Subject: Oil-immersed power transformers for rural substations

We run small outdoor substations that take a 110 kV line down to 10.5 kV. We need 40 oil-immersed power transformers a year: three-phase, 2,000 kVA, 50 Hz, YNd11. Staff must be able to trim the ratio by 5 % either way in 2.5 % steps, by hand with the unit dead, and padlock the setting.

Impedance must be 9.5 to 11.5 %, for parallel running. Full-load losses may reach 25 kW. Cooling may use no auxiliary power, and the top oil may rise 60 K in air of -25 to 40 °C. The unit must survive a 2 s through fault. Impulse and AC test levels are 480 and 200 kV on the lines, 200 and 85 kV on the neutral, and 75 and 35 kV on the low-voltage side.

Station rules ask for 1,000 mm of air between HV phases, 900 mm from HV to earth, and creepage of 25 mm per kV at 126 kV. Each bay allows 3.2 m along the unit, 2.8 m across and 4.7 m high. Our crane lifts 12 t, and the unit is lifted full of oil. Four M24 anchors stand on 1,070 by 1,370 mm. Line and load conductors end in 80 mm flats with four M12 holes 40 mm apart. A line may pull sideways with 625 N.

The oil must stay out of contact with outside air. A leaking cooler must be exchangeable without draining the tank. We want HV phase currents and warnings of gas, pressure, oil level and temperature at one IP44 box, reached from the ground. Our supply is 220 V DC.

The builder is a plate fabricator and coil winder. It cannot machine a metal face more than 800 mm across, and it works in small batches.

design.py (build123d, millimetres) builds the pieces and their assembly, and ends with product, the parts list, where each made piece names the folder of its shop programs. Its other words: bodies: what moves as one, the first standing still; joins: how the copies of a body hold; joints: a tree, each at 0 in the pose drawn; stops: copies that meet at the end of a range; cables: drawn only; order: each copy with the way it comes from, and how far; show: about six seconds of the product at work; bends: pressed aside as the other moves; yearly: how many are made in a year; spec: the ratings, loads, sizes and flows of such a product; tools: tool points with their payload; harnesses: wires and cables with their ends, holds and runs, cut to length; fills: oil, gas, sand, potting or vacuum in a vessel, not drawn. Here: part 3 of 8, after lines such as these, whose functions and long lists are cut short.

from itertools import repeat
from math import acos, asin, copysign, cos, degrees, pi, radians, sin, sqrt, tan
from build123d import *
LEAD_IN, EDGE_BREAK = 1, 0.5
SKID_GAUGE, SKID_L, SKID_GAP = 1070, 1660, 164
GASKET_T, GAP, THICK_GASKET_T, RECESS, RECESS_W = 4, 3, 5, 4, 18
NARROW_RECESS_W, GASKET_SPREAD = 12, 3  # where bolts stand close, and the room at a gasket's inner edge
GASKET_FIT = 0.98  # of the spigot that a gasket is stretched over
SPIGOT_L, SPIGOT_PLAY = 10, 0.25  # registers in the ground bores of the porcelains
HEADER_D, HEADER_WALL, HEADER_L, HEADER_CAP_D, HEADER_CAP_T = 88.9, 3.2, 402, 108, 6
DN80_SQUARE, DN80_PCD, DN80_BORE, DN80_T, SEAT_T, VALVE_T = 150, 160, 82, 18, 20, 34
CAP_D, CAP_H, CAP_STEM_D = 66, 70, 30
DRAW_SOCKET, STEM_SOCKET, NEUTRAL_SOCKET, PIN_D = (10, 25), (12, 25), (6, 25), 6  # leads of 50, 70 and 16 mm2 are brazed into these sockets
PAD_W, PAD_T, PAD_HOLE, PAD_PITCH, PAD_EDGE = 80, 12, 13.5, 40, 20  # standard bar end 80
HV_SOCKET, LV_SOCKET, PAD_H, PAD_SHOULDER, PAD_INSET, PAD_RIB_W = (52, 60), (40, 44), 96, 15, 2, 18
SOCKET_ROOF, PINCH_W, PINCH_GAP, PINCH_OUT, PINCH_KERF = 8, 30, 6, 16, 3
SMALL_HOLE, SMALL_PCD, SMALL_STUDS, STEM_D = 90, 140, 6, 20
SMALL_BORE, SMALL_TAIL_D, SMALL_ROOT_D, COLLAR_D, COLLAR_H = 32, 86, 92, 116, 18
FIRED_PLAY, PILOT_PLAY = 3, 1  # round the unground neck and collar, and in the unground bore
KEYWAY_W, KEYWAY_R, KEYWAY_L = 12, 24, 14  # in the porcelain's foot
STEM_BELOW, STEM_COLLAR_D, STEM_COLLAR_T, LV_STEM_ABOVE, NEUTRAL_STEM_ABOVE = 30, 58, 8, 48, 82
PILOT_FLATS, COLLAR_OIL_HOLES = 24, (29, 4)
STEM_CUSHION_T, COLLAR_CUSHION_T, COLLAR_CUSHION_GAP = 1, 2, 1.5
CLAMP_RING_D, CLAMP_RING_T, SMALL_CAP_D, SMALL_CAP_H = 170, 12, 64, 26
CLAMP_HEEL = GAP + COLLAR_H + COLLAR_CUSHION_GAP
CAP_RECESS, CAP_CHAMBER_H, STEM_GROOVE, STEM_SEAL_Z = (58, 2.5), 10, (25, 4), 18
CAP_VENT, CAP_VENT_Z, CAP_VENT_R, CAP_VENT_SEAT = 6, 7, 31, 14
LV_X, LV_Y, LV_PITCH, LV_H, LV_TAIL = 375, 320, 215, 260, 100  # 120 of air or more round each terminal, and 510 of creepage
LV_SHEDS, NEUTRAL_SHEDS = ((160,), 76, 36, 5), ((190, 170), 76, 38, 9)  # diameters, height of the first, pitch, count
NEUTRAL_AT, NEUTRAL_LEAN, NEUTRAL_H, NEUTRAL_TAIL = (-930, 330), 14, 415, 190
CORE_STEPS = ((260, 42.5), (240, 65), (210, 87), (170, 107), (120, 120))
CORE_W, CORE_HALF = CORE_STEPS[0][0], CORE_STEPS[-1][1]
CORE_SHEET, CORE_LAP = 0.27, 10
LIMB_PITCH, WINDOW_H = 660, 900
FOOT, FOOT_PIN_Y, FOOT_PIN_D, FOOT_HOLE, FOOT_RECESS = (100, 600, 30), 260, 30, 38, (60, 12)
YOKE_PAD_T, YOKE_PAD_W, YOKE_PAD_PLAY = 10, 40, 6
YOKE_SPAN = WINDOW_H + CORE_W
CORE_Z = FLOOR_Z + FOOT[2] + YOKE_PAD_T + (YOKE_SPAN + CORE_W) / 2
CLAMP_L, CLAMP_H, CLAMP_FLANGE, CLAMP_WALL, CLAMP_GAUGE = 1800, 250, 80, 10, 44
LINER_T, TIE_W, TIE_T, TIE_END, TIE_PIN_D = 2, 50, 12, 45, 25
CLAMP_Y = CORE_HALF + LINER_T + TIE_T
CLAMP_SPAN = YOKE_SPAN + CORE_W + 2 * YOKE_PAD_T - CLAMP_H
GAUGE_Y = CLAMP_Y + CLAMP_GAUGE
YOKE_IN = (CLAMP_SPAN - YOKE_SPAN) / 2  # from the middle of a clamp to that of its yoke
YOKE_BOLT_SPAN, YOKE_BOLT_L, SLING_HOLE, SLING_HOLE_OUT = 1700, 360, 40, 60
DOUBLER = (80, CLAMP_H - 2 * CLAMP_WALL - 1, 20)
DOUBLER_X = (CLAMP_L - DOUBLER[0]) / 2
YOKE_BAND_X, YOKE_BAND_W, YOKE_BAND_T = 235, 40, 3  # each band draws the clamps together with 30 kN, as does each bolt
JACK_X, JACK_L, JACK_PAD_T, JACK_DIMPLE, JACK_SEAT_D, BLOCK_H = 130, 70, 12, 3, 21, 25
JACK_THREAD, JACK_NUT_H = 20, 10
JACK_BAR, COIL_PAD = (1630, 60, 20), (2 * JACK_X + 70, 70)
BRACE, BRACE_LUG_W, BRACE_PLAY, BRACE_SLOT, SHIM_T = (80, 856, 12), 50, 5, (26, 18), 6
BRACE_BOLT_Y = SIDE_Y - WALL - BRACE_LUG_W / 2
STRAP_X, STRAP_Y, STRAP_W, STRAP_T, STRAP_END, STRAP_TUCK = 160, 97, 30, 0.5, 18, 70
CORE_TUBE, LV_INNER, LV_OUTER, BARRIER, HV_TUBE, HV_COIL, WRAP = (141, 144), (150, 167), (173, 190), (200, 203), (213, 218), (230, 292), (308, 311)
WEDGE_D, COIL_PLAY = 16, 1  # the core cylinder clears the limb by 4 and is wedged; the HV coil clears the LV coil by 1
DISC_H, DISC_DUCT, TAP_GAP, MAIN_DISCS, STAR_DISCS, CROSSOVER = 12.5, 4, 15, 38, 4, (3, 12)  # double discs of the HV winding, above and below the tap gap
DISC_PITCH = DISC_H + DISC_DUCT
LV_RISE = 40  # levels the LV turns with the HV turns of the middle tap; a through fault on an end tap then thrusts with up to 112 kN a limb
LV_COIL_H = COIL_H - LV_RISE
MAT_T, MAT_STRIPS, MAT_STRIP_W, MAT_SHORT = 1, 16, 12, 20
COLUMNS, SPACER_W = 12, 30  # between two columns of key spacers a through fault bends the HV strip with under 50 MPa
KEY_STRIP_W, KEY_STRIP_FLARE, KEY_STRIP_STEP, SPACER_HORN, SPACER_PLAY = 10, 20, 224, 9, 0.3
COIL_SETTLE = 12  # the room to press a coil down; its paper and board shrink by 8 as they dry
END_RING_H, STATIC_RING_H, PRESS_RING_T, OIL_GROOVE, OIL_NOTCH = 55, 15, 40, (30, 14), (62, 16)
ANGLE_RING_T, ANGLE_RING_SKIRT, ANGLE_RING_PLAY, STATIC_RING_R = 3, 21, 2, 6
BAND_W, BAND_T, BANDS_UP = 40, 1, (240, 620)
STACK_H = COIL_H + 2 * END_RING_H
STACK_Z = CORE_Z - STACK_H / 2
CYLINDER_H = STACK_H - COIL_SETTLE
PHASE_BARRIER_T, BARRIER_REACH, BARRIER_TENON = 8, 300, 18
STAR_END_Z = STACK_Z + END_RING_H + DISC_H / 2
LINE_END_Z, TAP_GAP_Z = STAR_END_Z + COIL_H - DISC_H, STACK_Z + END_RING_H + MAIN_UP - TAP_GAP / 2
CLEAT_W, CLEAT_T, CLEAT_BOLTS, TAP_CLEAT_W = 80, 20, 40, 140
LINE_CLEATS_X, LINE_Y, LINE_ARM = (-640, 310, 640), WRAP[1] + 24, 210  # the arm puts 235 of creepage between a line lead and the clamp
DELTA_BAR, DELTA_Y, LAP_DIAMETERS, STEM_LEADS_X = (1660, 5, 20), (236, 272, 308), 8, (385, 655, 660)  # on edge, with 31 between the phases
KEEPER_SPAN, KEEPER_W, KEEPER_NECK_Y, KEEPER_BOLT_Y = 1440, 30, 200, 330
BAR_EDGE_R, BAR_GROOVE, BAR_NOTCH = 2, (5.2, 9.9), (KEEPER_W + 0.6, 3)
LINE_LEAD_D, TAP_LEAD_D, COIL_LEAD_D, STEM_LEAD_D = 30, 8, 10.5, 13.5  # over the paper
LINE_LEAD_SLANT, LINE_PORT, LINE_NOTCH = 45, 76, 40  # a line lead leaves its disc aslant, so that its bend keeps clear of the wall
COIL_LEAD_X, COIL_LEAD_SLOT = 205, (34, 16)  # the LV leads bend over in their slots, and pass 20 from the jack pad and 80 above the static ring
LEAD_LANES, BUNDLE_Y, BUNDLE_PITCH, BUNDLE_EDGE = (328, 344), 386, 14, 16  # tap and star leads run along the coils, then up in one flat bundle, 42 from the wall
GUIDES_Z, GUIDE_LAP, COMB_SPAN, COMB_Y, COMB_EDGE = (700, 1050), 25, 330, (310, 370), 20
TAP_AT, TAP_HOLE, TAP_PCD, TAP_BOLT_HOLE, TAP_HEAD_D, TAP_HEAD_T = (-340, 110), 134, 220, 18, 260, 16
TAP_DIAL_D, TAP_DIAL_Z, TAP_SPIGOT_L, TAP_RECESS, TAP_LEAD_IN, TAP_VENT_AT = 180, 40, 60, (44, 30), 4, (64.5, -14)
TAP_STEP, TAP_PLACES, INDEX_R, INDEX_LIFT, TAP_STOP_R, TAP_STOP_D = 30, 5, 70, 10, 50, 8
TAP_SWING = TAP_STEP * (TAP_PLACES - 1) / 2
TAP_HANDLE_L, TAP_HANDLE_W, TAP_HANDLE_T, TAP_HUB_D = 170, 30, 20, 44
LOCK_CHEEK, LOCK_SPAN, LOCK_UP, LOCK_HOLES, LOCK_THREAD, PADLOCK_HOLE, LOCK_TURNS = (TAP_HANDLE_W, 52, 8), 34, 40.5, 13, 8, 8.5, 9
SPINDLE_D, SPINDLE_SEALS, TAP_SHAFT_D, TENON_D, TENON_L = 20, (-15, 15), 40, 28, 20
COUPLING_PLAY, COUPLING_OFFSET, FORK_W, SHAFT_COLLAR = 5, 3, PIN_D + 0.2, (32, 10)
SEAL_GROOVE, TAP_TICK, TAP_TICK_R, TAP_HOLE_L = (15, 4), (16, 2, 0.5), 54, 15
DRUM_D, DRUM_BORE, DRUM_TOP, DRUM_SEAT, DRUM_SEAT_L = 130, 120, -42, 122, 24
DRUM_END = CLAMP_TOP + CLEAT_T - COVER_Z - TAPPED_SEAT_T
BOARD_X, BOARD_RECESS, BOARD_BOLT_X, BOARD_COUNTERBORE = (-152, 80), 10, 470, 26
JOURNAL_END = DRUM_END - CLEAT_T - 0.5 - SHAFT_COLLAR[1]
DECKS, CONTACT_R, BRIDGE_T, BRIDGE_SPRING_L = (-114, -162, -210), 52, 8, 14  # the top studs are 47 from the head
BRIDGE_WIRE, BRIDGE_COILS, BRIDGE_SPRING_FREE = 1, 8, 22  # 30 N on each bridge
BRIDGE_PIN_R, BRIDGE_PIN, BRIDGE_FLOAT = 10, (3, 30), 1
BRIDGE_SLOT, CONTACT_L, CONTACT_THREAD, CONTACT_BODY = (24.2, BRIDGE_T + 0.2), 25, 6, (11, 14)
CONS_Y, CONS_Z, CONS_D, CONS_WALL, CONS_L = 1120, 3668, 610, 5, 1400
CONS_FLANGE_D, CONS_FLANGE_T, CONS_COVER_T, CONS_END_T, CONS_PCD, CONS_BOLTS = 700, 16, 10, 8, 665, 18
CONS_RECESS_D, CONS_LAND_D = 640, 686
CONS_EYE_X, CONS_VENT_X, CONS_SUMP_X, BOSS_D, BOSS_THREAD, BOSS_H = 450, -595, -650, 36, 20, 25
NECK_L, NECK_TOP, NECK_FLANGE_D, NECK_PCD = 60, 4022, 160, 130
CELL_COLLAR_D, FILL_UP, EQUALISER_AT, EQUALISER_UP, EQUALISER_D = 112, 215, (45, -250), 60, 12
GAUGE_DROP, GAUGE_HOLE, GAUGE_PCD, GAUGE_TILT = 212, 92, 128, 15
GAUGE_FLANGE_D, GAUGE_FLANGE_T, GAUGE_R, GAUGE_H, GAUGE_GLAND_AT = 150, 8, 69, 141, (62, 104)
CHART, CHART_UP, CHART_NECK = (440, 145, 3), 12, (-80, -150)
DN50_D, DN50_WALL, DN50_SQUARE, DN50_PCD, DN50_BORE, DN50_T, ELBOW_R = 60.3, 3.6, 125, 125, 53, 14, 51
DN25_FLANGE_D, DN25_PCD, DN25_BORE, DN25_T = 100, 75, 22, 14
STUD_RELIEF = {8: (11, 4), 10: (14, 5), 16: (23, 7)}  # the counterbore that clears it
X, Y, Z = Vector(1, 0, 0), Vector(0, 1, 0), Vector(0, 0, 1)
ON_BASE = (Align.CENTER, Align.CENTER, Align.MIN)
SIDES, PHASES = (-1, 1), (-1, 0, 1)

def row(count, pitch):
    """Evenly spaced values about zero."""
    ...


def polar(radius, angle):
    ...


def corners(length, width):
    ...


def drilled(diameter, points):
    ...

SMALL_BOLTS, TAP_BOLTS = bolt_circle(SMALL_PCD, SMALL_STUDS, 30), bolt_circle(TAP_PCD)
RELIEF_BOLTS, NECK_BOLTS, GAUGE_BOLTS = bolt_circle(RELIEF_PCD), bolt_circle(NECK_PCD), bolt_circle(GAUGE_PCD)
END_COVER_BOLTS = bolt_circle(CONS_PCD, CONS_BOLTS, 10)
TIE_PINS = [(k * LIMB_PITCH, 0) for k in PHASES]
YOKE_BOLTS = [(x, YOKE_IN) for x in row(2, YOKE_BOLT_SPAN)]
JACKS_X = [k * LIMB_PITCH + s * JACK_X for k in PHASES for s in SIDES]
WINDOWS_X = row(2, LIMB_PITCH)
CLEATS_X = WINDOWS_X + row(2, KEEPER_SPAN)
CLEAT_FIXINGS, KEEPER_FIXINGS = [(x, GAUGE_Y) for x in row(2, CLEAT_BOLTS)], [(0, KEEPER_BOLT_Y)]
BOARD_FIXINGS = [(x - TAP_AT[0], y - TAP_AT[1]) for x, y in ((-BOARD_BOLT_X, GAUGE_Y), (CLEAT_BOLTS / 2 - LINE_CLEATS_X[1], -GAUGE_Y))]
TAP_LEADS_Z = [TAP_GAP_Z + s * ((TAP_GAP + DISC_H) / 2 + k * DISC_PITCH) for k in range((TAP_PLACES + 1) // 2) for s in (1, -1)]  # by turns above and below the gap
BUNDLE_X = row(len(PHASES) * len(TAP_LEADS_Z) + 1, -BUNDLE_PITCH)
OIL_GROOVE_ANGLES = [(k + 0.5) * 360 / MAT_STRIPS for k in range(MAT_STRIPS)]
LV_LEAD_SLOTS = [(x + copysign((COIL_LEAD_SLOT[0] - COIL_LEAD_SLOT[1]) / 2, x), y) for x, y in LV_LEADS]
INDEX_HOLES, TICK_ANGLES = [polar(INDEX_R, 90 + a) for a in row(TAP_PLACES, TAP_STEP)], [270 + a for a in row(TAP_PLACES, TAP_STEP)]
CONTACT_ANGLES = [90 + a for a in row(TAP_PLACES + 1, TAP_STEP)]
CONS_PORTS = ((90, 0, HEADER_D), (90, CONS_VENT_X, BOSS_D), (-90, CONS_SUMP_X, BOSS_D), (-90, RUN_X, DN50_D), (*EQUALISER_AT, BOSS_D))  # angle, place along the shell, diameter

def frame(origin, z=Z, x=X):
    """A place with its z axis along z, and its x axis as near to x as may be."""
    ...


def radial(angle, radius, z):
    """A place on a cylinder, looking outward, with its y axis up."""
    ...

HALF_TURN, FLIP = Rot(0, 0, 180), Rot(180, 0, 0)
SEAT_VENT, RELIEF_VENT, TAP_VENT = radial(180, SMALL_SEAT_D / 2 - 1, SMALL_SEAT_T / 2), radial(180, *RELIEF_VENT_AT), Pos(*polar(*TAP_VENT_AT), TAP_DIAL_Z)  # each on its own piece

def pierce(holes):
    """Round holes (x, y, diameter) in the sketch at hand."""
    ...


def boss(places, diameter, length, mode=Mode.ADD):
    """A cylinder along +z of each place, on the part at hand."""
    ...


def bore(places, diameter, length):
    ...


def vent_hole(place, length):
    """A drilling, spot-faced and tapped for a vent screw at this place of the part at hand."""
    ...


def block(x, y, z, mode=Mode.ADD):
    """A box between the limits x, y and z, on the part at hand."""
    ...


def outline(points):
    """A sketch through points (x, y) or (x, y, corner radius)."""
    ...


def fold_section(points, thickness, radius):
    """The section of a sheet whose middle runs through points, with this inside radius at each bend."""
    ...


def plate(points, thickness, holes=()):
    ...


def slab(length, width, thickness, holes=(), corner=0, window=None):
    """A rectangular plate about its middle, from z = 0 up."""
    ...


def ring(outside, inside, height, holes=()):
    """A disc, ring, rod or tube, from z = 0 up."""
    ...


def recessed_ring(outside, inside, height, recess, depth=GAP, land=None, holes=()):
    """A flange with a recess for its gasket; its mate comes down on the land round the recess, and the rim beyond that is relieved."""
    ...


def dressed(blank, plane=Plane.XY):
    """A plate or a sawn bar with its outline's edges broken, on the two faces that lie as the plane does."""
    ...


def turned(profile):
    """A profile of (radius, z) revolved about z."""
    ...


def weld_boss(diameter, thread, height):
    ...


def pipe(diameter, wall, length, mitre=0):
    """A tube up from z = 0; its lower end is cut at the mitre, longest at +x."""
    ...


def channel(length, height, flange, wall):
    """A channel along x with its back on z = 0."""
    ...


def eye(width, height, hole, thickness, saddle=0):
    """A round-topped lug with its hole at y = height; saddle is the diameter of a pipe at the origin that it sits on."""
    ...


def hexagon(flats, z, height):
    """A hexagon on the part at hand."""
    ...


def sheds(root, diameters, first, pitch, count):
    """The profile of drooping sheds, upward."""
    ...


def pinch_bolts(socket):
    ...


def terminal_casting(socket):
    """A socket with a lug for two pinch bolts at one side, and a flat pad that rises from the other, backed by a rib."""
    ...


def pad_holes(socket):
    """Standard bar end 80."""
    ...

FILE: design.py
def terminal_pad(stem, socket):
    """The socket is slit, and a cross cut frees its jaws."""
    diameter, depth = socket[0], socket[1] - SOCKET_ROOF
    with BuildPart() as part:
        add(terminal_casting(socket))
        bore(pad_holes(socket), PAD_HOLE, PAD_T)
        bore([(0, 0, 0)], stem, depth)
        block((0, diameter), row(2, PINCH_GAP), (0, depth), Mode.SUBTRACT)
        block((0, diameter), row(2, diameter), (depth - PINCH_KERF, depth), Mode.SUBTRACT)
        bore([p * FLIP for p in pinch_bolts(socket)], 8, PINCH_W)
        bore([p * FLIP for p in pinch_bolts(socket)], 9, PINCH_W / 2)
    return part.part


def make_hv_terminal():
    return terminal_pad(CAP_STEM_D, HV_SOCKET)


def make_lv_terminal():
    """It is screwed onto its stem before it is pinched"""
    return terminal_pad(STEM_D, LV_SOCKET)


def keyway(play=0, mode=Mode.ADD):
    """The keyway of a small porcelain, or its key, in the sketch at hand."""
    with Locations((0, (KEYWAY_R - play) / 2)):
        SlotOverall(KEYWAY_R - play, KEYWAY_W - 2 * play, rotation=90, mode=mode)


def small_porcelain(height, tail, skirts):
    """Its ends and both faces of its collar are ground; the keyway in its foot keeps the stem from turning"""
    inner, foot, collar, root = SMALL_BORE / 2, SMALL_TAIL_D / 2, COLLAR_D / 2, SMALL_ROOT_D / 2
    with BuildPart() as part:
        add(turned([(inner, -tail), (foot, -tail, 6), (foot, 0), (collar, 0), (collar, COLLAR_H), (root, COLLAR_H), *skirts, (root, height, 3), (inner, height)]))
        with BuildSketch(Plane.XY.offset(-tail)):
            keyway()
        extrude(amount=KEYWAY_L, mode=Mode.SUBTRACT)
    return part.part


def make_lv_porcelain():
    return small_porcelain(LV_H, LV_TAIL, sheds(SMALL_ROOT_D, *LV_SHEDS))


def make_neutral_porcelain():
    return small_porcelain(NEUTRAL_H, NEUTRAL_TAIL, sheds(SMALL_ROOT_D, *NEUTRAL_SHEDS))


def stem(height, tail, above, socket):
    """A rod, threaded at the top, with a socket for the lead at its foot."""
    r, (hole, depth), foot, top = STEM_D / 2, socket, -tail - STEM_BELOW, height + GAP + SMALL_CAP_H + above
    return turned([(0, foot + depth), (hole / 2, foot + depth), (hole / 2, foot), (r - LEAD_IN, foot), (r, foot + LEAD_IN), (r, top - 2), (r - 2, top), (0, top)])


def keyed_pilot():
    with BuildSketch() as sketch:
        Circle(SMALL_BORE / 2 - PILOT_PLAY)
        Rectangle(PILOT_FLATS, SMALL_BORE, mode=Mode.INTERSECT)
        keyway(PILOT_PLAY)
        fillet([v for v in sketch.vertices() if abs(v.X) < KEYWAY_W / 2 and 0 < v.Y < SMALL_BORE / 2], 3)
    return sketch.sketch


def make_stem_collar():
    """Brazed to the stem; it bears on a cushion under the porcelain and is keyed into it, and two holes let the oil up"""
    with BuildPart() as part:
        extrude(keyed_pilot(), SPIGOT_L)
        boss([(0, 0, -STEM_COLLAR_T)], STEM_COLLAR_D, STEM_COLLAR_T)
        bore([(0, 0, -STEM_COLLAR_T)], STEM_D + 0.1, STEM_COLLAR_T + SPIGOT_L)
        bore([(x, 0, -STEM_COLLAR_T) for x in row(2, COLLAR_OIL_HOLES[0])], COLLAR_OIL_HOLES[1], STEM_COLLAR_T)
    return part.part


def make_stem_cushion():
    with BuildPart() as part:
        with BuildSketch():
            Circle(STEM_COLLAR_D / 2)
            Circle(SMALL_BORE / 2 + PILOT_PLAY, mode=Mode.SUBTRACT)
            keyway(mode=Mode.SUBTRACT)
        extrude(amount=STEM_CUSHION_T)
    return part.part


def make_lv_stem():
    return stem(LV_H, LV_TAIL, LV_STEM_ABOVE, STEM_SOCKET)


def make_neutral_stem():
    return stem(NEUTRAL_H, NEUTRAL_TAIL, NEUTRAL_STEM_ABOVE, NEUTRAL_SOCKET)


def make_stem_cap():
    """Its skirt walls in the gasket, an O-ring in its bore seals the stem, and a screw vents the chamber over the porcelain"""
    r, hole, skirt, chamber, root = SMALL_CAP_D / 2, STEM_D / 2 + 0.25, CAP_RECESS[0] / 2, SMALL_BORE / 2, STEM_GROOVE[0] / 2
    low, high = (STEM_SEAL_Z + z for z in row(2, STEM_GROOVE[1]))
    with BuildPart() as part:
        add(turned([(chamber, 0), (skirt, 0), (skirt, -CAP_RECESS[1]), (r, -CAP_RECESS[1]), (r, SMALL_CAP_H, 8), (hole, SMALL_CAP_H), (hole, high), (root, high),
                    (root, low), (hole, low), (hole, CAP_CHAMBER_H), (chamber, CAP_CHAMBER_H)]))
        bore([radial(90, chamber - 2, CAP_VENT_Z)], CAP_VENT, r)
        bore([radial(90, CAP_VENT_R, CAP_VENT_Z)], CAP_VENT_SEAT, r)
    return part.part


def make_stem_gasket():
    return ring(CAP_RECESS[0], SMALL_BORE + 2 * GASKET_SPREAD, GASKET_T)


def make_collar_gasket():
    return ring(COLLAR_D, int(GASKET_FIT * SMALL_TAIL_D), GASKET_T)


def make_collar_cushion():
    """It is stretched over the collar and closes on the neck"""
    return ring(COLLAR_D, SMALL_ROOT_D, COLLAR_CUSHION_T)


def make_collar_clamp():
    """Half a ring; its heel comes down on the seat, walls in the gasket and limits the squeeze of gasket and cushion"""
    with BuildPart() as part:
        add(ring(CLAMP_RING_D, SMALL_ROOT_D + 2 * FIRED_PLAY, CLAMP_HEEL + CLAMP_RING_T, drilled(11, SMALL_BOLTS)))
        bore([(0, 0, 0)], COLLAR_D + 2 * FIRED_PLAY, CLAMP_HEEL)
        bore(SMALL_BOLTS, *STUD_RELIEF[10])
        split(bisect_by=Plane((0, 1, 0), X, Y))
    return part.part


# Core and clamping frame


def core_stack(sheet):
    """Packets of sheets in the x-y plane; sheet(half width, shift of the mitres) gives the outline of one.
    Where two packets meet, the last sheet of each is cut without its lap, so that a lap has four sheets of play in its gap."""
    faces = [-half for _, half in CORE_STEPS[::-1]] + [half for _, half in CORE_STEPS]
    widths = [width for width, _ in CORE_STEPS[:0:-1] + CORE_STEPS]
    with BuildPart() as part:
        for k, width in enumerate(widths):
            own, other = (outline(sheet(width / 2, (-1) ** n * CORE_LAP / 2)) for n in (k, k + 1))
            below, above = CORE_SHEET * (k > 0), CORE_SHEET * (k < len(widths) - 1)
            with BuildSketch(Plane.XY.offset(faces[k])):
                add(own)
                add(other, mode=Mode.INTERSECT)
            extrude(amount=faces[k + 1] - faces[k])
            with BuildSketch(Plane.XY.offset(faces[k] + below)):
                add(own)
            extrude(amount=faces[k + 1] - faces[k] - below - above)
    return part.part

def make_yoke():
    """Mitred at both ends and notched for the middle limb; the window lies at +y. Two sheets part where the earth strap is tucked in."""
    edge = -CORE_STEPS[3][0] / 2
    with BuildPart() as part:
        add(core_stack(lambda w, s: [(-LIMB_PITCH - w - s, -w), (LIMB_PITCH + w + s, -w), (LIMB_PITCH - w + s, w), (w - s, w), (0, s), (s - w, w), (w - s - LIMB_PITCH, w)]))
        with Locations((-STRAP_X, edge + STRAP_TUCK / 2, -STRAP_Y)):
            Box(STRAP_W, STRAP_TUCK, STRAP_T, mode=Mode.SUBTRACT)
    return part.part


def make_outer_limb():
    end = YOKE_SPAN / 2
    return core_stack(lambda w, s: [(-w, w + s - end), (w, s - end - w), (w, end + w - s), (-w, end - w - s)])


def make_middle_limb():
    end = YOKE_SPAN / 2
    return core_stack(lambda w, s: [(0, s - end), (w, w + s - end), (w, end - w - s), (0, end - s), (-w, end - w - s), (-w, w + s - end)])


def make_yoke_clamp():
    """The flange at +y faces the coils."""
    def flange(side, places):
        return [frame((x, side * (CLAMP_H / 2 - CLAMP_WALL), CLAMP_GAUGE), Y * side) for x in places]

    with BuildPart() as part:
        add(channel(CLAMP_L, CLAMP_H, CLAMP_FLANGE, CLAMP_WALL))
        bore(YOKE_BOLTS, 22, CLAMP_WALL)
        bore([(x, -SLING_HOLE_OUT) for x, _ in YOKE_BOLTS], SLING_HOLE, CLAMP_WALL)
        bore(TIE_PINS, TIE_PIN_D, CLAMP_WALL)
        bore(flange(1, JACKS_X), 22, CLAMP_WALL)
        bore(flange(1, WINDOWS_X), BARRIER_TENON + 2, CLAMP_WALL)
        bore(flange(-1, row(2, SKID_GAUGE)), 18, CLAMP_WALL)
        bore(flange(-1, row(2, 2 * STRAP_X) + row(2, 2 * BOARD_BOLT_X) + [a + b for x in LINE_CLEATS_X[1:] for a, b in corners(2 * x, CLEAT_BOLTS)]), 10, CLAMP_WALL)
    return part.part


def make_clamp_doubler():
    """Welded to web and flanges at each end of a clamp, it leads the yoke bolt's load into the flanges and backs the sling hole."""
    x = YOKE_BOLT_SPAN / 2 - DOUBLER_X
    return slab(*DOUBLER, [(x, YOKE_IN, 22), (x, -SLING_HOLE_OUT, SLING_HOLE)])


def make_yoke_band():
    """Resin glass tape, wound under tension through a window round the yoke and both clamps; it makes no closed turn of metal."""
    toe, flange = CLAMP_Y + CLAMP_FLANGE, CLAMP_H / 2
    half = [(toe, -flange), (toe, flange), (CORE_STEPS[0][1], YOKE_IN + CORE_W / 2)]
    girth = outline(half + [(-x, y) for x, y in half[::-1]])
    with BuildPart() as part:
        with BuildSketch():
            offset(girth, YOKE_BAND_T)
            add(girth, mode=Mode.SUBTRACT)
        extrude(amount=YOKE_BAND_W / 2, both=True)
    return part.part


def make_tie_plate():
    return slab(TIE_W, CLAMP_SPAN + 2 * TIE_END, TIE_T, [(0, y, TIE_PIN_D) for y in row(2, CLAMP_SPAN)])


def make_tie_plate_liner():
    return slab(TIE_W + 20, CLAMP_SPAN + 2 * TIE_END, LINER_T)


def make_clamp_packing():
    return slab(LIMB_PITCH - TIE_W - 40, CORE_STEPS[-1][0], LINER_T + TIE_T)


def make_core_foot():
    """Recessed below for the welds of the locating pins."""
    with BuildPart() as part:
        add(slab(*FOOT, [(0, s * y, d) for s in SIDES for y, d in ((GAUGE_Y, 16), (FOOT_PIN_Y, FOOT_HOLE))]))
        bore([(0, s * FOOT_PIN_Y) for s in SIDES], *FOOT_RECESS)
    return part.part


def make_yoke_pad():
    """It has a step under each packet of the yoke; y is up."""
    treads = [YOKE_PAD_T + (CORE_W - width) / 2 for width, _ in CORE_STEPS]
    steps = [p for (_, half), low, high in zip(CORE_STEPS, treads, treads[1:]) for p in ((half + YOKE_PAD_PLAY, low, YOKE_PAD_PLAY), (half + YOKE_PAD_PLAY, high))]
    half = [*steps, (CORE_HALF, treads[-1]), (CORE_HALF, 0)]
    return plate(half + [(-p[0], *p[1:]) for p in half[::-1]], YOKE_PAD_W)


def make_top_brace():
    """Slots across it at the clamps and along it at the lugs take up 4 either way of the welded tank's error."""
    with BuildPart() as part:
        with BuildSketch():
            Rectangle(*BRACE[:2])
            for reach, angle in ((GAUGE_Y, 0), (BRACE_BOLT_Y, 90)):
                with GridLocations(0, 2 * reach, 1, 2):
                    SlotOverall(*BRACE_SLOT, rotation=angle, mode=Mode.SUBTRACT)
        extrude(amount=BRACE[2])
    return part.part


def make_brace_shim():
    """Picked from 2 to 10 thick once the active part stands on the floor."""
    return slab(BRACE[0], BRACE_LUG_W - 2, SHIM_T, [(0, 0, BRACE_SLOT[1])])


def make_coil_block():
    return slab(*COIL_PAD, BLOCK_H)


def make_jack_bar():
    """Stiffens the flange of an upper clamp; tapped for the jack screws and the cleats."""
    y = CLAMP_GAUGE - CLAMP_WALL - JACK_BAR[1] / 2
    return slab(*JACK_BAR, [(x, y, JACK_THREAD) for x in JACKS_X] + [(a + b, y, 10) for a in CLEATS_X for b in row(2, CLEAT_BOLTS)])


def make_jack_pad():
    """Spreads the thrust of two jack screws over the pressure ring."""
    with BuildPart() as part:
        add(slab(*COIL_PAD, JACK_PAD_T))
        bore([(s * JACK_X, 0, JACK_PAD_T - JACK_DIMPLE) for s in SIDES], JACK_SEAT_D, JACK_DIMPLE)
    return part.part


def earth_strap_path():
    """The middle of the strip, about the top of the clamp: from between the yoke's sheets, which the clamps press on it, up to its bolt."""
    tip = -YOKE_PAD_T - (CORE_W - CORE_STEPS[3][0]) / 2 - STRAP_TUCK
    return [(STRAP_Y, tip), (STRAP_Y, STRAP_T / 2), (GAUGE_Y + STRAP_END, STRAP_T / 2)]


def make_core_earth_strap():
    with BuildPart() as part:
        with BuildSketch(Plane.YZ):
            add(fold_section(earth_strap_path(), STRAP_T, 2 * STRAP_T))
        extrude(amount=STRAP_W / 2, both=True)
        bore([(0, GAUGE_Y)], 11, STRAP_T)
    return part.part


# Coils and lead supports


def sleeve(radii, height, holes=()):
    return ring(2 * radii[1], 2 * radii[0], height, holes)


def make_inner_lv_winding():
    """Four layers of papered strip, in series with the four of the outer half."""
    return sleeve(LV_INNER, LV_COIL_H)


def make_outer_lv_winding():
    return sleeve(LV_OUTER, LV_COIL_H)


def dovetail(root, back, play=0):
    """The corners of a key strip between two radii; x is the radius."""
    half = [(x, KEY_STRIP_W / 2 + (x - HV_TUBE[1]) * tan(radians(KEY_STRIP_FLARE)) + play) for x in (root, back)]
    return half + [(x, -y) for x, y in half[::-1]]


def key_spacer():
    """Its notch slides on a key strip, and its tip backs the wrap."""
    horn, tip, w = HV_COIL[0] - SPACER_HORN, WRAP[0] - 2 * SPACER_PLAY, SPACER_W / 2
    return outline([(horn, -w), (tip, -w), (tip, w), (horn, w), *dovetail(horn, HV_COIL[0] + SPACER_PLAY, SPACER_PLAY)])


def disc_winding(count, last_duct=0):
    """Double discs of papered strip, which crosses over at the outside, with a ring of loose pressboard key spacers in each duct.
    The spacers slide on the key strips, so that each reversed disc is turned over and pushed home, and the stack follows the jacks;
    they go in as the coil is wound, and are drawn as part of it"""
    spacer, height = key_spacer(), count * DISC_PITCH - DISC_DUCT
    with BuildPart() as part:
        with BuildSketch(), PolarLocations(0, COLUMNS, 180 / COLUMNS):
            add(spacer)
        extrude(amount=height + last_duct)
        with Locations((0, CROSSOVER[0] - HV_COIL[1])):
            Box(*CROSSOVER[::-1], height, align=ON_BASE)
        for (inner, outer), mode in (((HV_TUBE[0], WRAP[1]), Mode.SUBTRACT), (HV_COIL, Mode.ADD)):
            with BuildSketch(Plane.XZ), Locations(*[(inner, k * DISC_PITCH) for k in range(count)]):
                Rectangle(outer - inner, DISC_H, align=Align.MIN)
            revolve(axis=Axis.Z, mode=mode)
    return part.part


def make_hv_winding():
    """From the line end down to the tap gap; its two lowest double discs, 2.5 % each, are tapped."""
    return disc_winding(MAIN_DISCS)


def make_hv_star_winding():
    """From the tap gap down to the star point; its two highest double discs are tapped, and packs of key spacers keep the gap."""
    return disc_winding(STAR_DISCS, TAP_GAP)


def duct_mat(inside, outside):
    """Strips glued on a sheet and wrapped round one layer, to hold an oil duct open under the next."""
    with BuildPart() as part:
        with BuildSketch():
            Circle(inside[1] + MAT_T)
            with PolarLocations(inside[1], MAT_STRIPS):
                Rectangle(2 * (outside[0] - inside[1] + MAT_T), MAT_STRIP_W)
            Circle(outside[0], mode=Mode.INTERSECT)
            Circle(inside[1], mode=Mode.SUBTRACT)
        extrude(amount=LV_COIL_H - 2 * MAT_SHORT)
    return part.part


def make_core_duct_mat():
    return duct_mat(CORE_TUBE, LV_INNER)


def make_lv_duct_mat():
    return duct_mat(LV_INNER, LV_OUTER)


def make_inner_gap_mat():
    return duct_mat(LV_OUTER, BARRIER)


def make_outer_gap_mat():
    return duct_mat(BARRIER, [r - COIL_PLAY for r in HV_TUBE])


def make_core_cylinder():
    return sleeve(CORE_TUBE, CYLINDER_H)


def make_core_wedge():
    """Driven into a step of the limb once the coil is on; four centre the coil and back its LV winding."""
    return ring(WEDGE_D, 0, STACK_H + 2 * PRESS_RING_T)


def make_barrier_cylinder():
    return sleeve(BARRIER, CYLINDER_H)


def make_winding_cylinder():
    """Dovetailed key strips are glued along it; they are stepped down at the line end, where the angle ring sinks as the coil is pressed."""
    strip, step = outline(dovetail(HV_TUBE[1] - 1, HV_COIL[0] - SPACER_PLAY)), CYLINDER_H - END_RING_H + STATIC_RING_H - ANGLE_RING_SKIRT
    with BuildPart() as part:
        add(sleeve(HV_TUBE, CYLINDER_H))
        with BuildSketch(), PolarLocations(0, COLUMNS, 180 / COLUMNS):
            add(strip)
        extrude(amount=CYLINDER_H)
        with Locations((0, 0, step)):
            add(sleeve((KEY_STRIP_STEP, HV_COIL[1]), CYLINDER_H - step), mode=Mode.SUBTRACT)
    return part.part


def make_wrap_band():
    """Glass tape."""
    return sleeve((WRAP[1], WRAP[1] + BAND_T), BAND_W)


def wrap_ports():
    """Where the leads leave the HV winding, and the diameters of their holes; the line lead has room to sink with its disc."""
    line = radial(-90, HV_COIL[1], LINE_END_Z - STACK_Z - COIL_SETTLE / 2), LINE_PORT
    return [line] + [(radial(90, HV_COIL[1], z - STACK_Z), TAP_LEAD_D + 5) for z in (STAR_END_Z, *TAP_LEADS_Z)]


def make_coil_wrap():
    with BuildPart() as part:
        add(sleeve(WRAP, CYLINDER_H))
        for place, diameter in wrap_ports():
            bore([place], diameter, WRAP[1] - HV_COIL[0])
    return part.part


def barrier_board(behind, holes=()):
    """Stands between two coils with its tenons in the clamps' flanges."""
    edge, w, relief = (CLAMP_SPAN - CLAMP_H) / 2, BARRIER_TENON / 2, 5
    yoke, neck = CORE_STEPS[1][1] + 6, WINDOW_H / 2 - 2
    tenon = [(-w, edge), (-w, edge + CLAMP_WALL - 1, 3), (w, edge + CLAMP_WALL - 1, 3), (w, edge)]
    top = [(-BARRIER_REACH, edge, 20), *[(p[0] - GAUGE_Y, *p[1:]) for p in tenon], (-yoke, edge), (-yoke, neck, relief),
           (yoke, neck, relief), (yoke, edge), *[(p[0] + GAUGE_Y, *p[1:]) for p in tenon], (behind, edge, 20)]
    with BuildPart() as part:
        with BuildSketch():
            add(outline(top + [(p[0], -p[1], *p[2:]) for p in top[::-1]]))
            pierce([(x + s * (w + relief), y, 2 * relief) for x, y in corners(2 * GAUGE_Y, 2 * edge) for s in SIDES])
            pierce(holes)
        extrude(amount=PHASE_BARRIER_T)
    return part.part


def make_phase_barrier():
    """Its rear edge is notched for the lead guides."""
    with BuildPart() as part:
        add(barrier_board(BARRIER_REACH))
        with BuildSketch(), Locations(*[(BARRIER_REACH, z - CORE_Z) for z in GUIDES_Z]):
            SlotCenterToCenter(2 * GUIDE_LAP, CLEAT_T)
        extrude(amount=PHASE_BARRIER_T, mode=Mode.SUBTRACT)
    return part.part


def make_lead_barrier():
    """Its rear edge carries the star lead and the tap leads of the far coil."""
    return barrier_board(LEAD_LANES[1] + 25, drilled(TAP_LEAD_D + 1, [(LEAD_LANES[0], STAR_END_Z - CORE_Z), *[(LEAD_LANES[1], z - CORE_Z) for z in TAP_LEADS_Z]]))


def notched_ring(height):
    """Notches from both edges let the oil into the middle duct, and the leads out."""
    edges = (LV_INNER[0], LV_OUTER[1])
    with BuildPart() as part:
        add(sleeve(edges, height))
        with BuildSketch(), Locations(*[Rot(0, 0, a) * Pos(edges[k % 2], 0) for k, a in enumerate(OIL_GROOVE_ANGLES, 1)]):
            SlotOverall(*OIL_NOTCH)
        extrude(amount=height, mode=Mode.SUBTRACT)
    return part.part


def make_lv_end_ring():
    return notched_ring(END_RING_H)


def make_lv_packing_ring():
    return notched_ring(LV_RISE)


def make_hv_end_ring():
    return sleeve((KEY_STRIP_STEP + COIL_PLAY, HV_COIL[1]), END_RING_H - STATIC_RING_H - ANGLE_RING_T)


def make_star_end_ring():
    return sleeve((HV_COIL[0] + COIL_PLAY, HV_COIL[1]), END_RING_H)


def make_static_ring():
    """Paper over an open turn of foil, which lies on the line disc and rounds off its field."""
    (inner, outer), r = HV_COIL, STATIC_RING_R
    return turned([(inner, 0, r), (outer, 0, r), (outer, STATIC_RING_H, r), (inner, STATIC_RING_H, r)])


def angle_ring_blank():
    inner, outer = HV_COIL[0] - ANGLE_RING_PLAY, HV_COIL[1] + ANGLE_RING_PLAY
    t, r, hem = ANGLE_RING_T, STATIC_RING_R, -ANGLE_RING_SKIRT
    return turned([(inner, hem), (inner, 0, r), (outer, 0, r), (outer, hem), (outer + t, hem), (outer + t, t, r + t), (inner - t, t, r + t), (inner - t, hem)])


def line_port():
    return radial(-90, HV_COIL[1] + ANGLE_RING_PLAY + ANGLE_RING_T, -STATIC_RING_H - DISC_H / 2) * FLIP


def make_angle_ring():
    """Crepe paper built up on a former; it caps both edges of the line end and bars the creep path up the end ring."""
    with BuildPart() as part:
        add(angle_ring_blank())
        bore([line_port()], LINE_NOTCH, 4 * ANGLE_RING_T)
    return part.part


def make_pressure_ring():
    """Grooves in the face at z = 0 lead the oil to the ducts; the LV leads rise through two slots."""
    with BuildPart() as part:
        add(sleeve((CORE_TUBE[0], WRAP[1]), PRESS_RING_T))
        with BuildSketch(), Locations(*LV_LEAD_SLOTS):
            SlotOverall(*COIL_LEAD_SLOT)
        extrude(amount=PRESS_RING_T, mode=Mode.SUBTRACT)
        with PolarLocations(sum(BARRIER) / 2, len(OIL_GROOVE_ANGLES), OIL_GROOVE_ANGLES[0]):
            Box(WRAP[1] - 90, *OIL_GROOVE, align=ON_BASE, mode=Mode.SUBTRACT)
    return part.part


def cleat(width, tip, holes, depth=BAR_GROOVE[1]):
    """Bolted to the jack bar, it carries the delta bars in its grooves."""
    w, root = width / 2, CLAMP_Y + CLAMP_WALL + 2
    with BuildPart() as part:
        add(plate([(-w, root), (w, root), *tip], CLEAT_T, [*drilled(11, CLEAT_FIXINGS), *holes]))
        with Locations(*[(0, y, CLEAT_T - depth) for y in DELTA_Y]):
            Box(2 * width, *BAR_GROOVE, align=ON_BASE, mode=Mode.SUBTRACT)
    return part.part


def bundle_head():
    """The outline and the holes of the board's end that the tap leads and the neutral lead pass through."""
    w = BUNDLE_X[0] + BUNDLE_EDGE
    half = [(TAP_CLEAT_W / 2, BARRIER_REACH, 20), (w, BUNDLE_Y - BUNDLE_EDGE, 10), (w, BUNDLE_Y + BUNDLE_EDGE, 10)]
    return half + [(-x, y, r) for x, y, r in half[::-1]], [(x, BUNDLE_Y, TAP_LEAD_D + 1) for x in BUNDLE_X]


def make_bar_cleat():
    return cleat(CLEAT_W, [(x, KEEPER_BOLT_Y + CLEAT_T, 10) for x in row(2, -CLEAT_W)], drilled(11, KEEPER_FIXINGS))


def make_bar_keeper():
    """The upper half of an end cleat: it lies in a notch of each delta bar, and its bolts clamp the bars between the grooves of the two."""
    half = [(CLEAT_W / 2, KEEPER_NECK_Y, 10), (KEEPER_W / 2, KEEPER_NECK_Y, 10), (KEEPER_W / 2, KEEPER_BOLT_Y + CLEAT_T, 10)]
    return cleat(CLEAT_W, half + [(-x, y, r) for x, y, r in half[::-1]], drilled(11, KEEPER_FIXINGS), BAR_GROOVE[1] - BAR_NOTCH[1])


def make_tap_lead_cleat():
    return cleat(TAP_CLEAT_W, *bundle_head())


def make_lead_guide():
    """It is halved into the edge of the phase barrier, and the combs are halved into its wings, which pass the tank's brace lug."""
    root, wing, head, (near, far) = BARRIER_REACH - 2 * GUIDE_LAP, COMB_SPAN / 2 + COMB_EDGE, BUNDLE_X[0] + BUNDLE_EDGE, COMB_Y
    half = [(TAP_CLEAT_W / 2, root), (TAP_CLEAT_W / 2, near, 20), (wing, near, 10), (wing, far, 10), (head, far, 10), (head, BUNDLE_Y + BUNDLE_EDGE, 10)]
    with BuildPart() as part:
        add(plate(half + [(-x, *rest) for x, *rest in half[::-1]], CLEAT_T, bundle_head()[1]))
        with BuildSketch(), Locations((0, root), *[(x, COMB_Y[0]) for x in row(2, COMB_SPAN)]):
            SlotCenterToCenter(2 * GUIDE_LAP, PHASE_BARRIER_T, rotation=90)
        extrude(amount=CLEAT_T, mode=Mode.SUBTRACT)
    return part.part


def make_lead_comb():
    """Hangs from the lower guide, and keeps the tap and star leads in their lanes where they turn into the bundle."""
    (near, far), top, foot = COMB_Y, CLEAT_T / 2 + COMB_EDGE, STAR_END_Z - GUIDES_Z[0] - COMB_EDGE
    holes = [(lane, z - GUIDES_Z[0]) for lane in LEAD_LANES for z in (STAR_END_Z, *TAP_LEADS_Z)]
    with BuildPart() as part:
        add(plate([(near, foot, 10), (far, foot, 10), (far, top, 10), (near, top, 10)], PHASE_BARRIER_T, drilled(TAP_LEAD_D + 1, holes)))
        with BuildSketch(), Locations((far, 0)):
            SlotCenterToCenter(2 * (far - near - GUIDE_LAP), CLEAT_T)
        extrude(amount=PHASE_BARRIER_T, mode=Mode.SUBTRACT)
    return part.part


def make_line_cleat():
    """Holds a line lead or the neutral lead clear of clamp and tank wall, at the end of an arm that runs along the clamp."""
    w, root, (near, far), end = CLEAT_W / 2, CLAMP_Y + CLAMP_WALL, (LINE_Y + y for y in row(2, 2 * LINE_LEAD_D)), -LINE_ARM - LINE_LEAD_D
    return plate([(-w, root), (w, root), (w, far, 50), (end, far, 25), (end, near, 25), (-w, near, 20)], CLEAT_T, [(-LINE_ARM, LINE_Y, LINE_LEAD_D + 0.5), *drilled(11, CLEAT_FIXINGS)])


def make_delta_bar():
    with BuildPart() as part:
        with BuildSketch(Plane.YZ):
            RectangleRounded(*DELTA_BAR[1:], BAR_EDGE_R)
        extrude(amount=DELTA_BAR[0] / 2, both=True)
        with Locations(*[(x, 0, DELTA_BAR[2] / 2 - BAR_NOTCH[1]) for x in row(2, KEEPER_SPAN)]):
            Box(BAR_NOTCH[0], DELTA_BAR[1], BAR_NOTCH[1], align=ON_BASE, mode=Mode.SUBTRACT)
    return part.part


# Tap changer

HANDLE_PIN_Z, SHAFT_PIN_Z, TENON_TOP = TAP_DIAL_Z + TAP_HANDLE_T / 2, TENON_L / 2 - TAP_SPIGOT_L, TENON_L - TAP_SPIGOT_L
CROSS_PINS = [frame((-TAP_SHAFT_D / 2, y, z), X, Y) for y, z in ((COUPLING_OFFSET, SHAFT_PIN_Z), (0, HANDLE_PIN_Z))]
FORK_L = (TENON_L + PIN_D) / 2 + COUPLING_PLAY
TAP_STOPS = [polar(TAP_STOP_R, 90 + s * (TAP_SWING + degrees(asin((TAP_HANDLE_W + TAP_STOP_D) / 2 / TAP_STOP_R)))) for s in SIDES]


def make_tap_head():
    """Its spigot centres it in the drum before it is bolted down through wide holes; a screw vents the gap round the spigot."""
    inner, spigot, rim, dial, recess = SPINDLE_D / 2, DRUM_SEAT / 2 - 0.1, TAP_HEAD_D / 2, TAP_DIAL_D / 2, TAP_RECESS[0] / 2
    end, roof = -TAP_SPIGOT_L, TAP_RECESS[1] - TAP_SPIGOT_L
    with BuildPart() as part:
        add(turned([(inner, roof + 3), (inner + LEAD_IN, roof), (recess, roof), (recess, end), (spigot - TAP_LEAD_IN, end), (spigot, end + TAP_LEAD_IN), (spigot, 0),
                    (rim, 0), (rim, TAP_HEAD_T - EDGE_BREAK), (rim - EDGE_BREAK, TAP_HEAD_T), (dial, TAP_HEAD_T), (dial, TAP_DIAL_Z, 2), (inner, TAP_DIAL_Z)]))
        bore(TAP_BOLTS, TAP_BOLT_HOLE, TAP_HEAD_T)
        bore([(x, y, TAP_DIAL_Z - INDEX_LIFT) for x, y in INDEX_HOLES], 8.2, INDEX_LIFT)
        bore([(x, y, TAP_DIAL_Z - TAP_HOLE_L - 2) for x, y in TAP_STOPS], TAP_STOP_D, TAP_HOLE_L + 2)
        vent_hole(TAP_VENT, TAP_DIAL_Z)
        with BuildSketch(Plane.XY.offset(TAP_DIAL_Z)), Locations(*[Rot(0, 0, a) * Pos(TAP_TICK_R, 0) for a in TICK_ANGLES]):  # a tick for each tap
            SlotOverall(*TAP_TICK[:2])
        extrude(amount=-TAP_TICK[2], mode=Mode.SUBTRACT)
    return part.part


def make_tap_gasket():
    return ring(TAP_HOLE + 2 * NARROW_RECESS_W, TAP_HOLE + 2 * GASKET_SPREAD, GASKET_T)


def make_tap_spindle():
    """The pin across its socket drives the shaft's fork; it lies off centre, so that the two couple one way only."""
    r, collar, socket, shoulder, top = SPINDLE_D / 2 - 0.05, TAP_SHAFT_D / 2, TENON_D / 2, TAP_RECESS[1] - TAP_SPIGOT_L - 0.2, TAP_DIAL_Z + TAP_HANDLE_T
    root, half, floor = SEAL_GROOVE[0] / 2, SEAL_GROOVE[1] / 2, TENON_TOP + COUPLING_PLAY
    grooves = [p for z in SPINDLE_SEALS for p in ((r, z - half), (root, z - half), (root, z + half), (r, z + half))]
    with BuildPart() as part:
        add(turned([(0, floor), (socket, floor), (socket, -TAP_SPIGOT_L), (collar, -TAP_SPIGOT_L), (collar, shoulder), (r, shoulder), *grooves,
                    (r, top - LEAD_IN), (r - LEAD_IN, top), (0, top)]))
        bore(CROSS_PINS, PIN_D, TAP_SHAFT_D)
    return part.part


def make_tap_shaft():
    """It stands in the drum's board, and its forked tenon slides into the spindle."""
    r, tenon, journal, shoulder = TAP_SHAFT_D / 2, TENON_D / 2 - 0.1, SPINDLE_D / 2 - 0.15, -TAP_SPIGOT_L - COUPLING_PLAY
    with BuildPart() as part:
        add(turned([(0, JOURNAL_END), (journal - LEAD_IN, JOURNAL_END), (journal, JOURNAL_END + LEAD_IN), (journal, DRUM_END), (r, DRUM_END), (r, shoulder), (tenon, shoulder),
                    (tenon, TENON_TOP - TAP_LEAD_IN), (tenon - TAP_LEAD_IN / 2, TENON_TOP), (0, TENON_TOP)]))
        with Locations((0, COUPLING_OFFSET, TENON_TOP - FORK_L)):
            Box(TENON_D, FORK_W, FORK_L, align=ON_BASE, mode=Mode.SUBTRACT)
        bore([frame((-r, BRIDGE_PIN_R, z), X, Y) for z in DECKS], BRIDGE_PIN[0], TAP_SHAFT_D)
        with BuildSketch(*[Plane(radial(90, -BRIDGE_SPRING_L, z)) for z in DECKS]):
            SlotOverall(*BRIDGE_SLOT)
        extrude(amount=TAP_SHAFT_D, mode=Mode.SUBTRACT)
    return part.part


def make_shaft_collar():
    """Bonded on under the board, it keeps the bridges level with their studs when the head is drawn off."""
    return ring(SHAFT_COLLAR[0], SPINDLE_D - 0.2, SHAFT_COLLAR[1])


def make_contact_bridge():
    """Its shoe spans two neighbouring studs; its tongue slides in the shaft, where a pin lets it out no further than the studs' chamfers take it back."""
    with BuildPart() as part:
        with BuildSketch() as sketch:
            add(outline([(-8, 0), (8, 0), (8, 38, 6), (19, 38), (19, CONTACT_R + 1), (-19, CONTACT_R + 1), (-19, 38), (-8, 38, 6)]))
            Circle(CONTACT_R, mode=Mode.INTERSECT)
            fillet(sketch.vertices().group_by(Axis.Y)[-1], 2)
        extrude(amount=BRIDGE_T)
        bore([frame((-8, BRIDGE_PIN_R, BRIDGE_T / 2), X, Y)], BRIDGE_PIN[0] + 2 * BRIDGE_FLOAT, 16)
    return part.part


def make_bridge_spring():
    return ring(BRIDGE_T, BRIDGE_T - 2 * BRIDGE_WIRE, BRIDGE_SPRING_L)


def make_tap_contact():
    """Bonded into the drum's wall; outside it, a nut clamps the lead's lug on its shoulder, metal on metal."""
    head, body, shoulder, stud = DRUM_BORE / 2 - CONTACT_R - 0.4, CONTACT_BODY[0] / 2 - 0.05, CONTACT_BODY[1], CONTACT_THREAD / 2
    return turned([(0, 0), (5, 0), (7, 2), (7, head), (body, head), (body, shoulder), (stud, shoulder), (stud, CONTACT_L - LEAD_IN), (stud - LEAD_IN, CONTACT_L), (0, CONTACT_L)])


def drum_holes():
    """For the contacts, and two that let oil in and gas out."""
    holes = [(a, z, CONTACT_BODY[0]) for z in DECKS for a in CONTACT_ANGLES]
    return [(radial(a, DRUM_D / 2, z), d) for a, z, d in holes + [(-90, z, 20) for z in (-TAP_SPIGOT_L - 5, DRUM_END + 2 * BOARD_RECESS + 1)]]


def make_tap_drum():
    with BuildPart() as part:
        with Locations((0, 0, DRUM_END)):
            add(ring(DRUM_D, DRUM_BORE, DRUM_TOP - DRUM_END))
        bore([(0, 0, DRUM_TOP - DRUM_SEAT_L)], DRUM_SEAT, DRUM_SEAT_L)
        for place, diameter in drum_holes():
            bore([place * FLIP], diameter, DRUM_D - DRUM_BORE)
    return part.part


def make_drum_board():
    """Bolted across the upper clamps. The drum is bonded into its recess, the shaft turns in it, and the bolts' heads are sunk away from the leads.
    Its tongue holds the tap leads below their lugs."""
    front_edge, rear_edge = (y - TAP_AT[1] for y in row(2, 2 * (CLAMP_Y + CLAMP_FLANGE)))
    head, holes = ([(x + WINDOWS_X[0] - TAP_AT[0], y - TAP_AT[1], size) for x, y, size in spots] for spots in bundle_head())
    tongue = [(head[-1][0], rear_edge, 10), (BOARD_X[0], rear_edge, 10)]
    with BuildPart() as part:
        add(plate([*[(x, front_edge, 10) for x in BOARD_X], *head, *tongue], CLEAT_T + BOARD_RECESS, [(0, 0, SPINDLE_D), *drilled(11, BOARD_FIXINGS), *holes[:-1]]))
        bore([(0, 0, CLEAT_T)], DRUM_D + 0.2, BOARD_RECESS)
        bore([(x, y, CLEAT_T) for x, y in BOARD_FIXINGS], BOARD_COUNTERBORE, BOARD_RECESS)
    return part.part


def make_tap_handle():
    with BuildPart() as part:
        with BuildSketch() as sketch:
            Circle(TAP_HUB_D / 2)
            SlotCenterPoint((0, -TAP_HANDLE_L / 2), (0, -TAP_HANDLE_W / 2), TAP_HANDLE_W)
            fillet([v for v in sketch.vertices() if -TAP_HUB_D / 2 < v.Y < -1], 8)
            add(outline([(-16, 12), (16, 12), (0, TAP_TICK_R - TAP_TICK[0] / 2, 2)]))  # pointer
            pierce([(0, 0, SPINDLE_D), (0, -INDEX_R, 16)])
        extrude(amount=TAP_HANDLE_T)
        bore([radial(0, -TAP_HUB_D / 2, TAP_HANDLE_T / 2)], PIN_D, TAP_HUB_D)
    return part.part

def make_lock_cheek():
    """One stands on the handle at each side of the plunger. The lock bolt, and the shackle of the station's padlock beside it,
    pass over the knob only when the plunger is home in a tap's hole, and then keep it there."""
    (width, height, thickness), (left, right) = LOCK_CHEEK, row(2, LOCK_HOLES)
    return plate([(-width / 2, 0), (width / 2, 0), (width / 2, height, 6), (-width / 2, height, 6)], thickness, [(left, LOCK_UP, LOCK_THREAD), (right, LOCK_UP, PADLOCK_HOLE)])


def make_plunger_body():
    with BuildPart() as part:
        boss([(0, 0, 2 - TAP_HANDLE_T)], 16, TAP_HANDLE_T - 2)
        hexagon(19, 0, 12)
        bore([(0, 0, -TAP_HANDLE_T)], 8.1, 40)
        bore([(0, 0, -8)], 12, INDEX_LIFT + 3)
    return part.part


def make_plunger_pin():
    tip = 2 - TAP_HANDLE_T - INDEX_LIFT
    return turned([(0, tip), (3, tip), (4, tip + 1), (4, -8), (5.8, -8), (5.8, -5), (4, -5), (4, 13), (9, 13), (9, 24), (15, 27), (15, 36, 3), (0, 36)])


# Conservator


def make_conservator_shell():
    """Along z, with y up."""
    with BuildPart() as part:
        with BuildSketch():
            Circle(CONS_D / 2)
            Circle(CONS_D / 2 - CONS_WALL, mode=Mode.SUBTRACT)
        extrude(amount=CONS_L / 2, both=True)
        for angle, z, diameter in CONS_PORTS:
            bore([radial(angle, 0, z)], diameter, CONS_D)
    return part.part


def make_conservator_end():
    return dressed(ring(CONS_D + 10, 0, CONS_END_T, [(0, FILL_UP, DN50_BORE)]))


def make_conservator_flange():
    return dressed(recessed_ring(CONS_FLANGE_D, CONS_D - 2 * CONS_WALL, CONS_FLANGE_T, CONS_RECESS_D, land=CONS_LAND_D, holes=drilled(10, END_COVER_BOLTS)))


def make_conservator_gasket():
    return ring(CONS_RECESS_D, CONS_D, GASKET_T)


def make_conservator_cover():
    return dressed(ring(CONS_FLANGE_D, 0, CONS_COVER_T, [*drilled(12, END_COVER_BOLTS), (0, -GAUGE_DROP, GAUGE_HOLE)]))


def make_chart_plate():
    """Above the gauge, for the curve of oil level against temperature."""
    (width, height, thickness), (shoulder, foot), neck = CHART, CHART_NECK, GAUGE_FLANGE_D / 2
    half = [(neck, foot, 5), (neck, shoulder, 15), (width / 2, CHART_UP - height / 2, 15), (width / 2, CHART_UP + height / 2, 15)]
    return dressed(plate(half + [(-x, y, r) for x, y, r in half[::-1]], thickness, [(0, -GAUGE_DROP, GAUGE_FLANGE_D + 16)]))


def make_conservator_eye():
    return eye(56, 34, 24, 10)


def make_threaded_boss():
    return weld_boss(BOSS_D, BOSS_THREAD, BOSS_H)


def make_air_neck():
    return pipe(HEADER_D, HEADER_WALL, NECK_L)


def make_neck_flange():
    return recessed_ring(NECK_FLANGE_D, DN80_BORE, DN25_T, CELL_COLLAR_D, holes=drilled(10, NECK_BOLTS))


def make_neck_lid():
    return ring(NECK_FLANGE_D, DN25_BORE, DN25_T, drilled(12, NECK_BOLTS))


def make_air_cell():
    """As it lies on the oil at half level, with its collar between the neck's flanges"""
    skin, collar = 2, NECK_TOP + DN25_T - (GAP + GASKET_T) / 2 - CONS_Z
    with BuildPart() as part:
        boss([frame((0, collar, 0), Y)], CELL_COLLAR_D, GASKET_T)
        for inset, mode in ((0, Mode.ADD), (skin, Mode.SUBTRACT)):
            with BuildSketch() as section:
                Circle(CONS_D / 2 - CONS_WALL - 6 - inset)
                split(bisect_by=Plane((0, 10 + inset, 0), X, Y))
                fillet(section.vertices(), 40 - inset)
            extrude(amount=CONS_L / 2 - 30 - inset, both=True, mode=mode)
            boss([frame((0, collar + GASKET_T, 0), -Y)], 76 - 2 * inset, 120, mode)
    return part.part


def make_gauge_gasket():
    return ring(GAUGE_HOLE + 2 * NARROW_RECESS_W, GAUGE_HOLE + 2 * GASKET_SPREAD, GASKET_T)
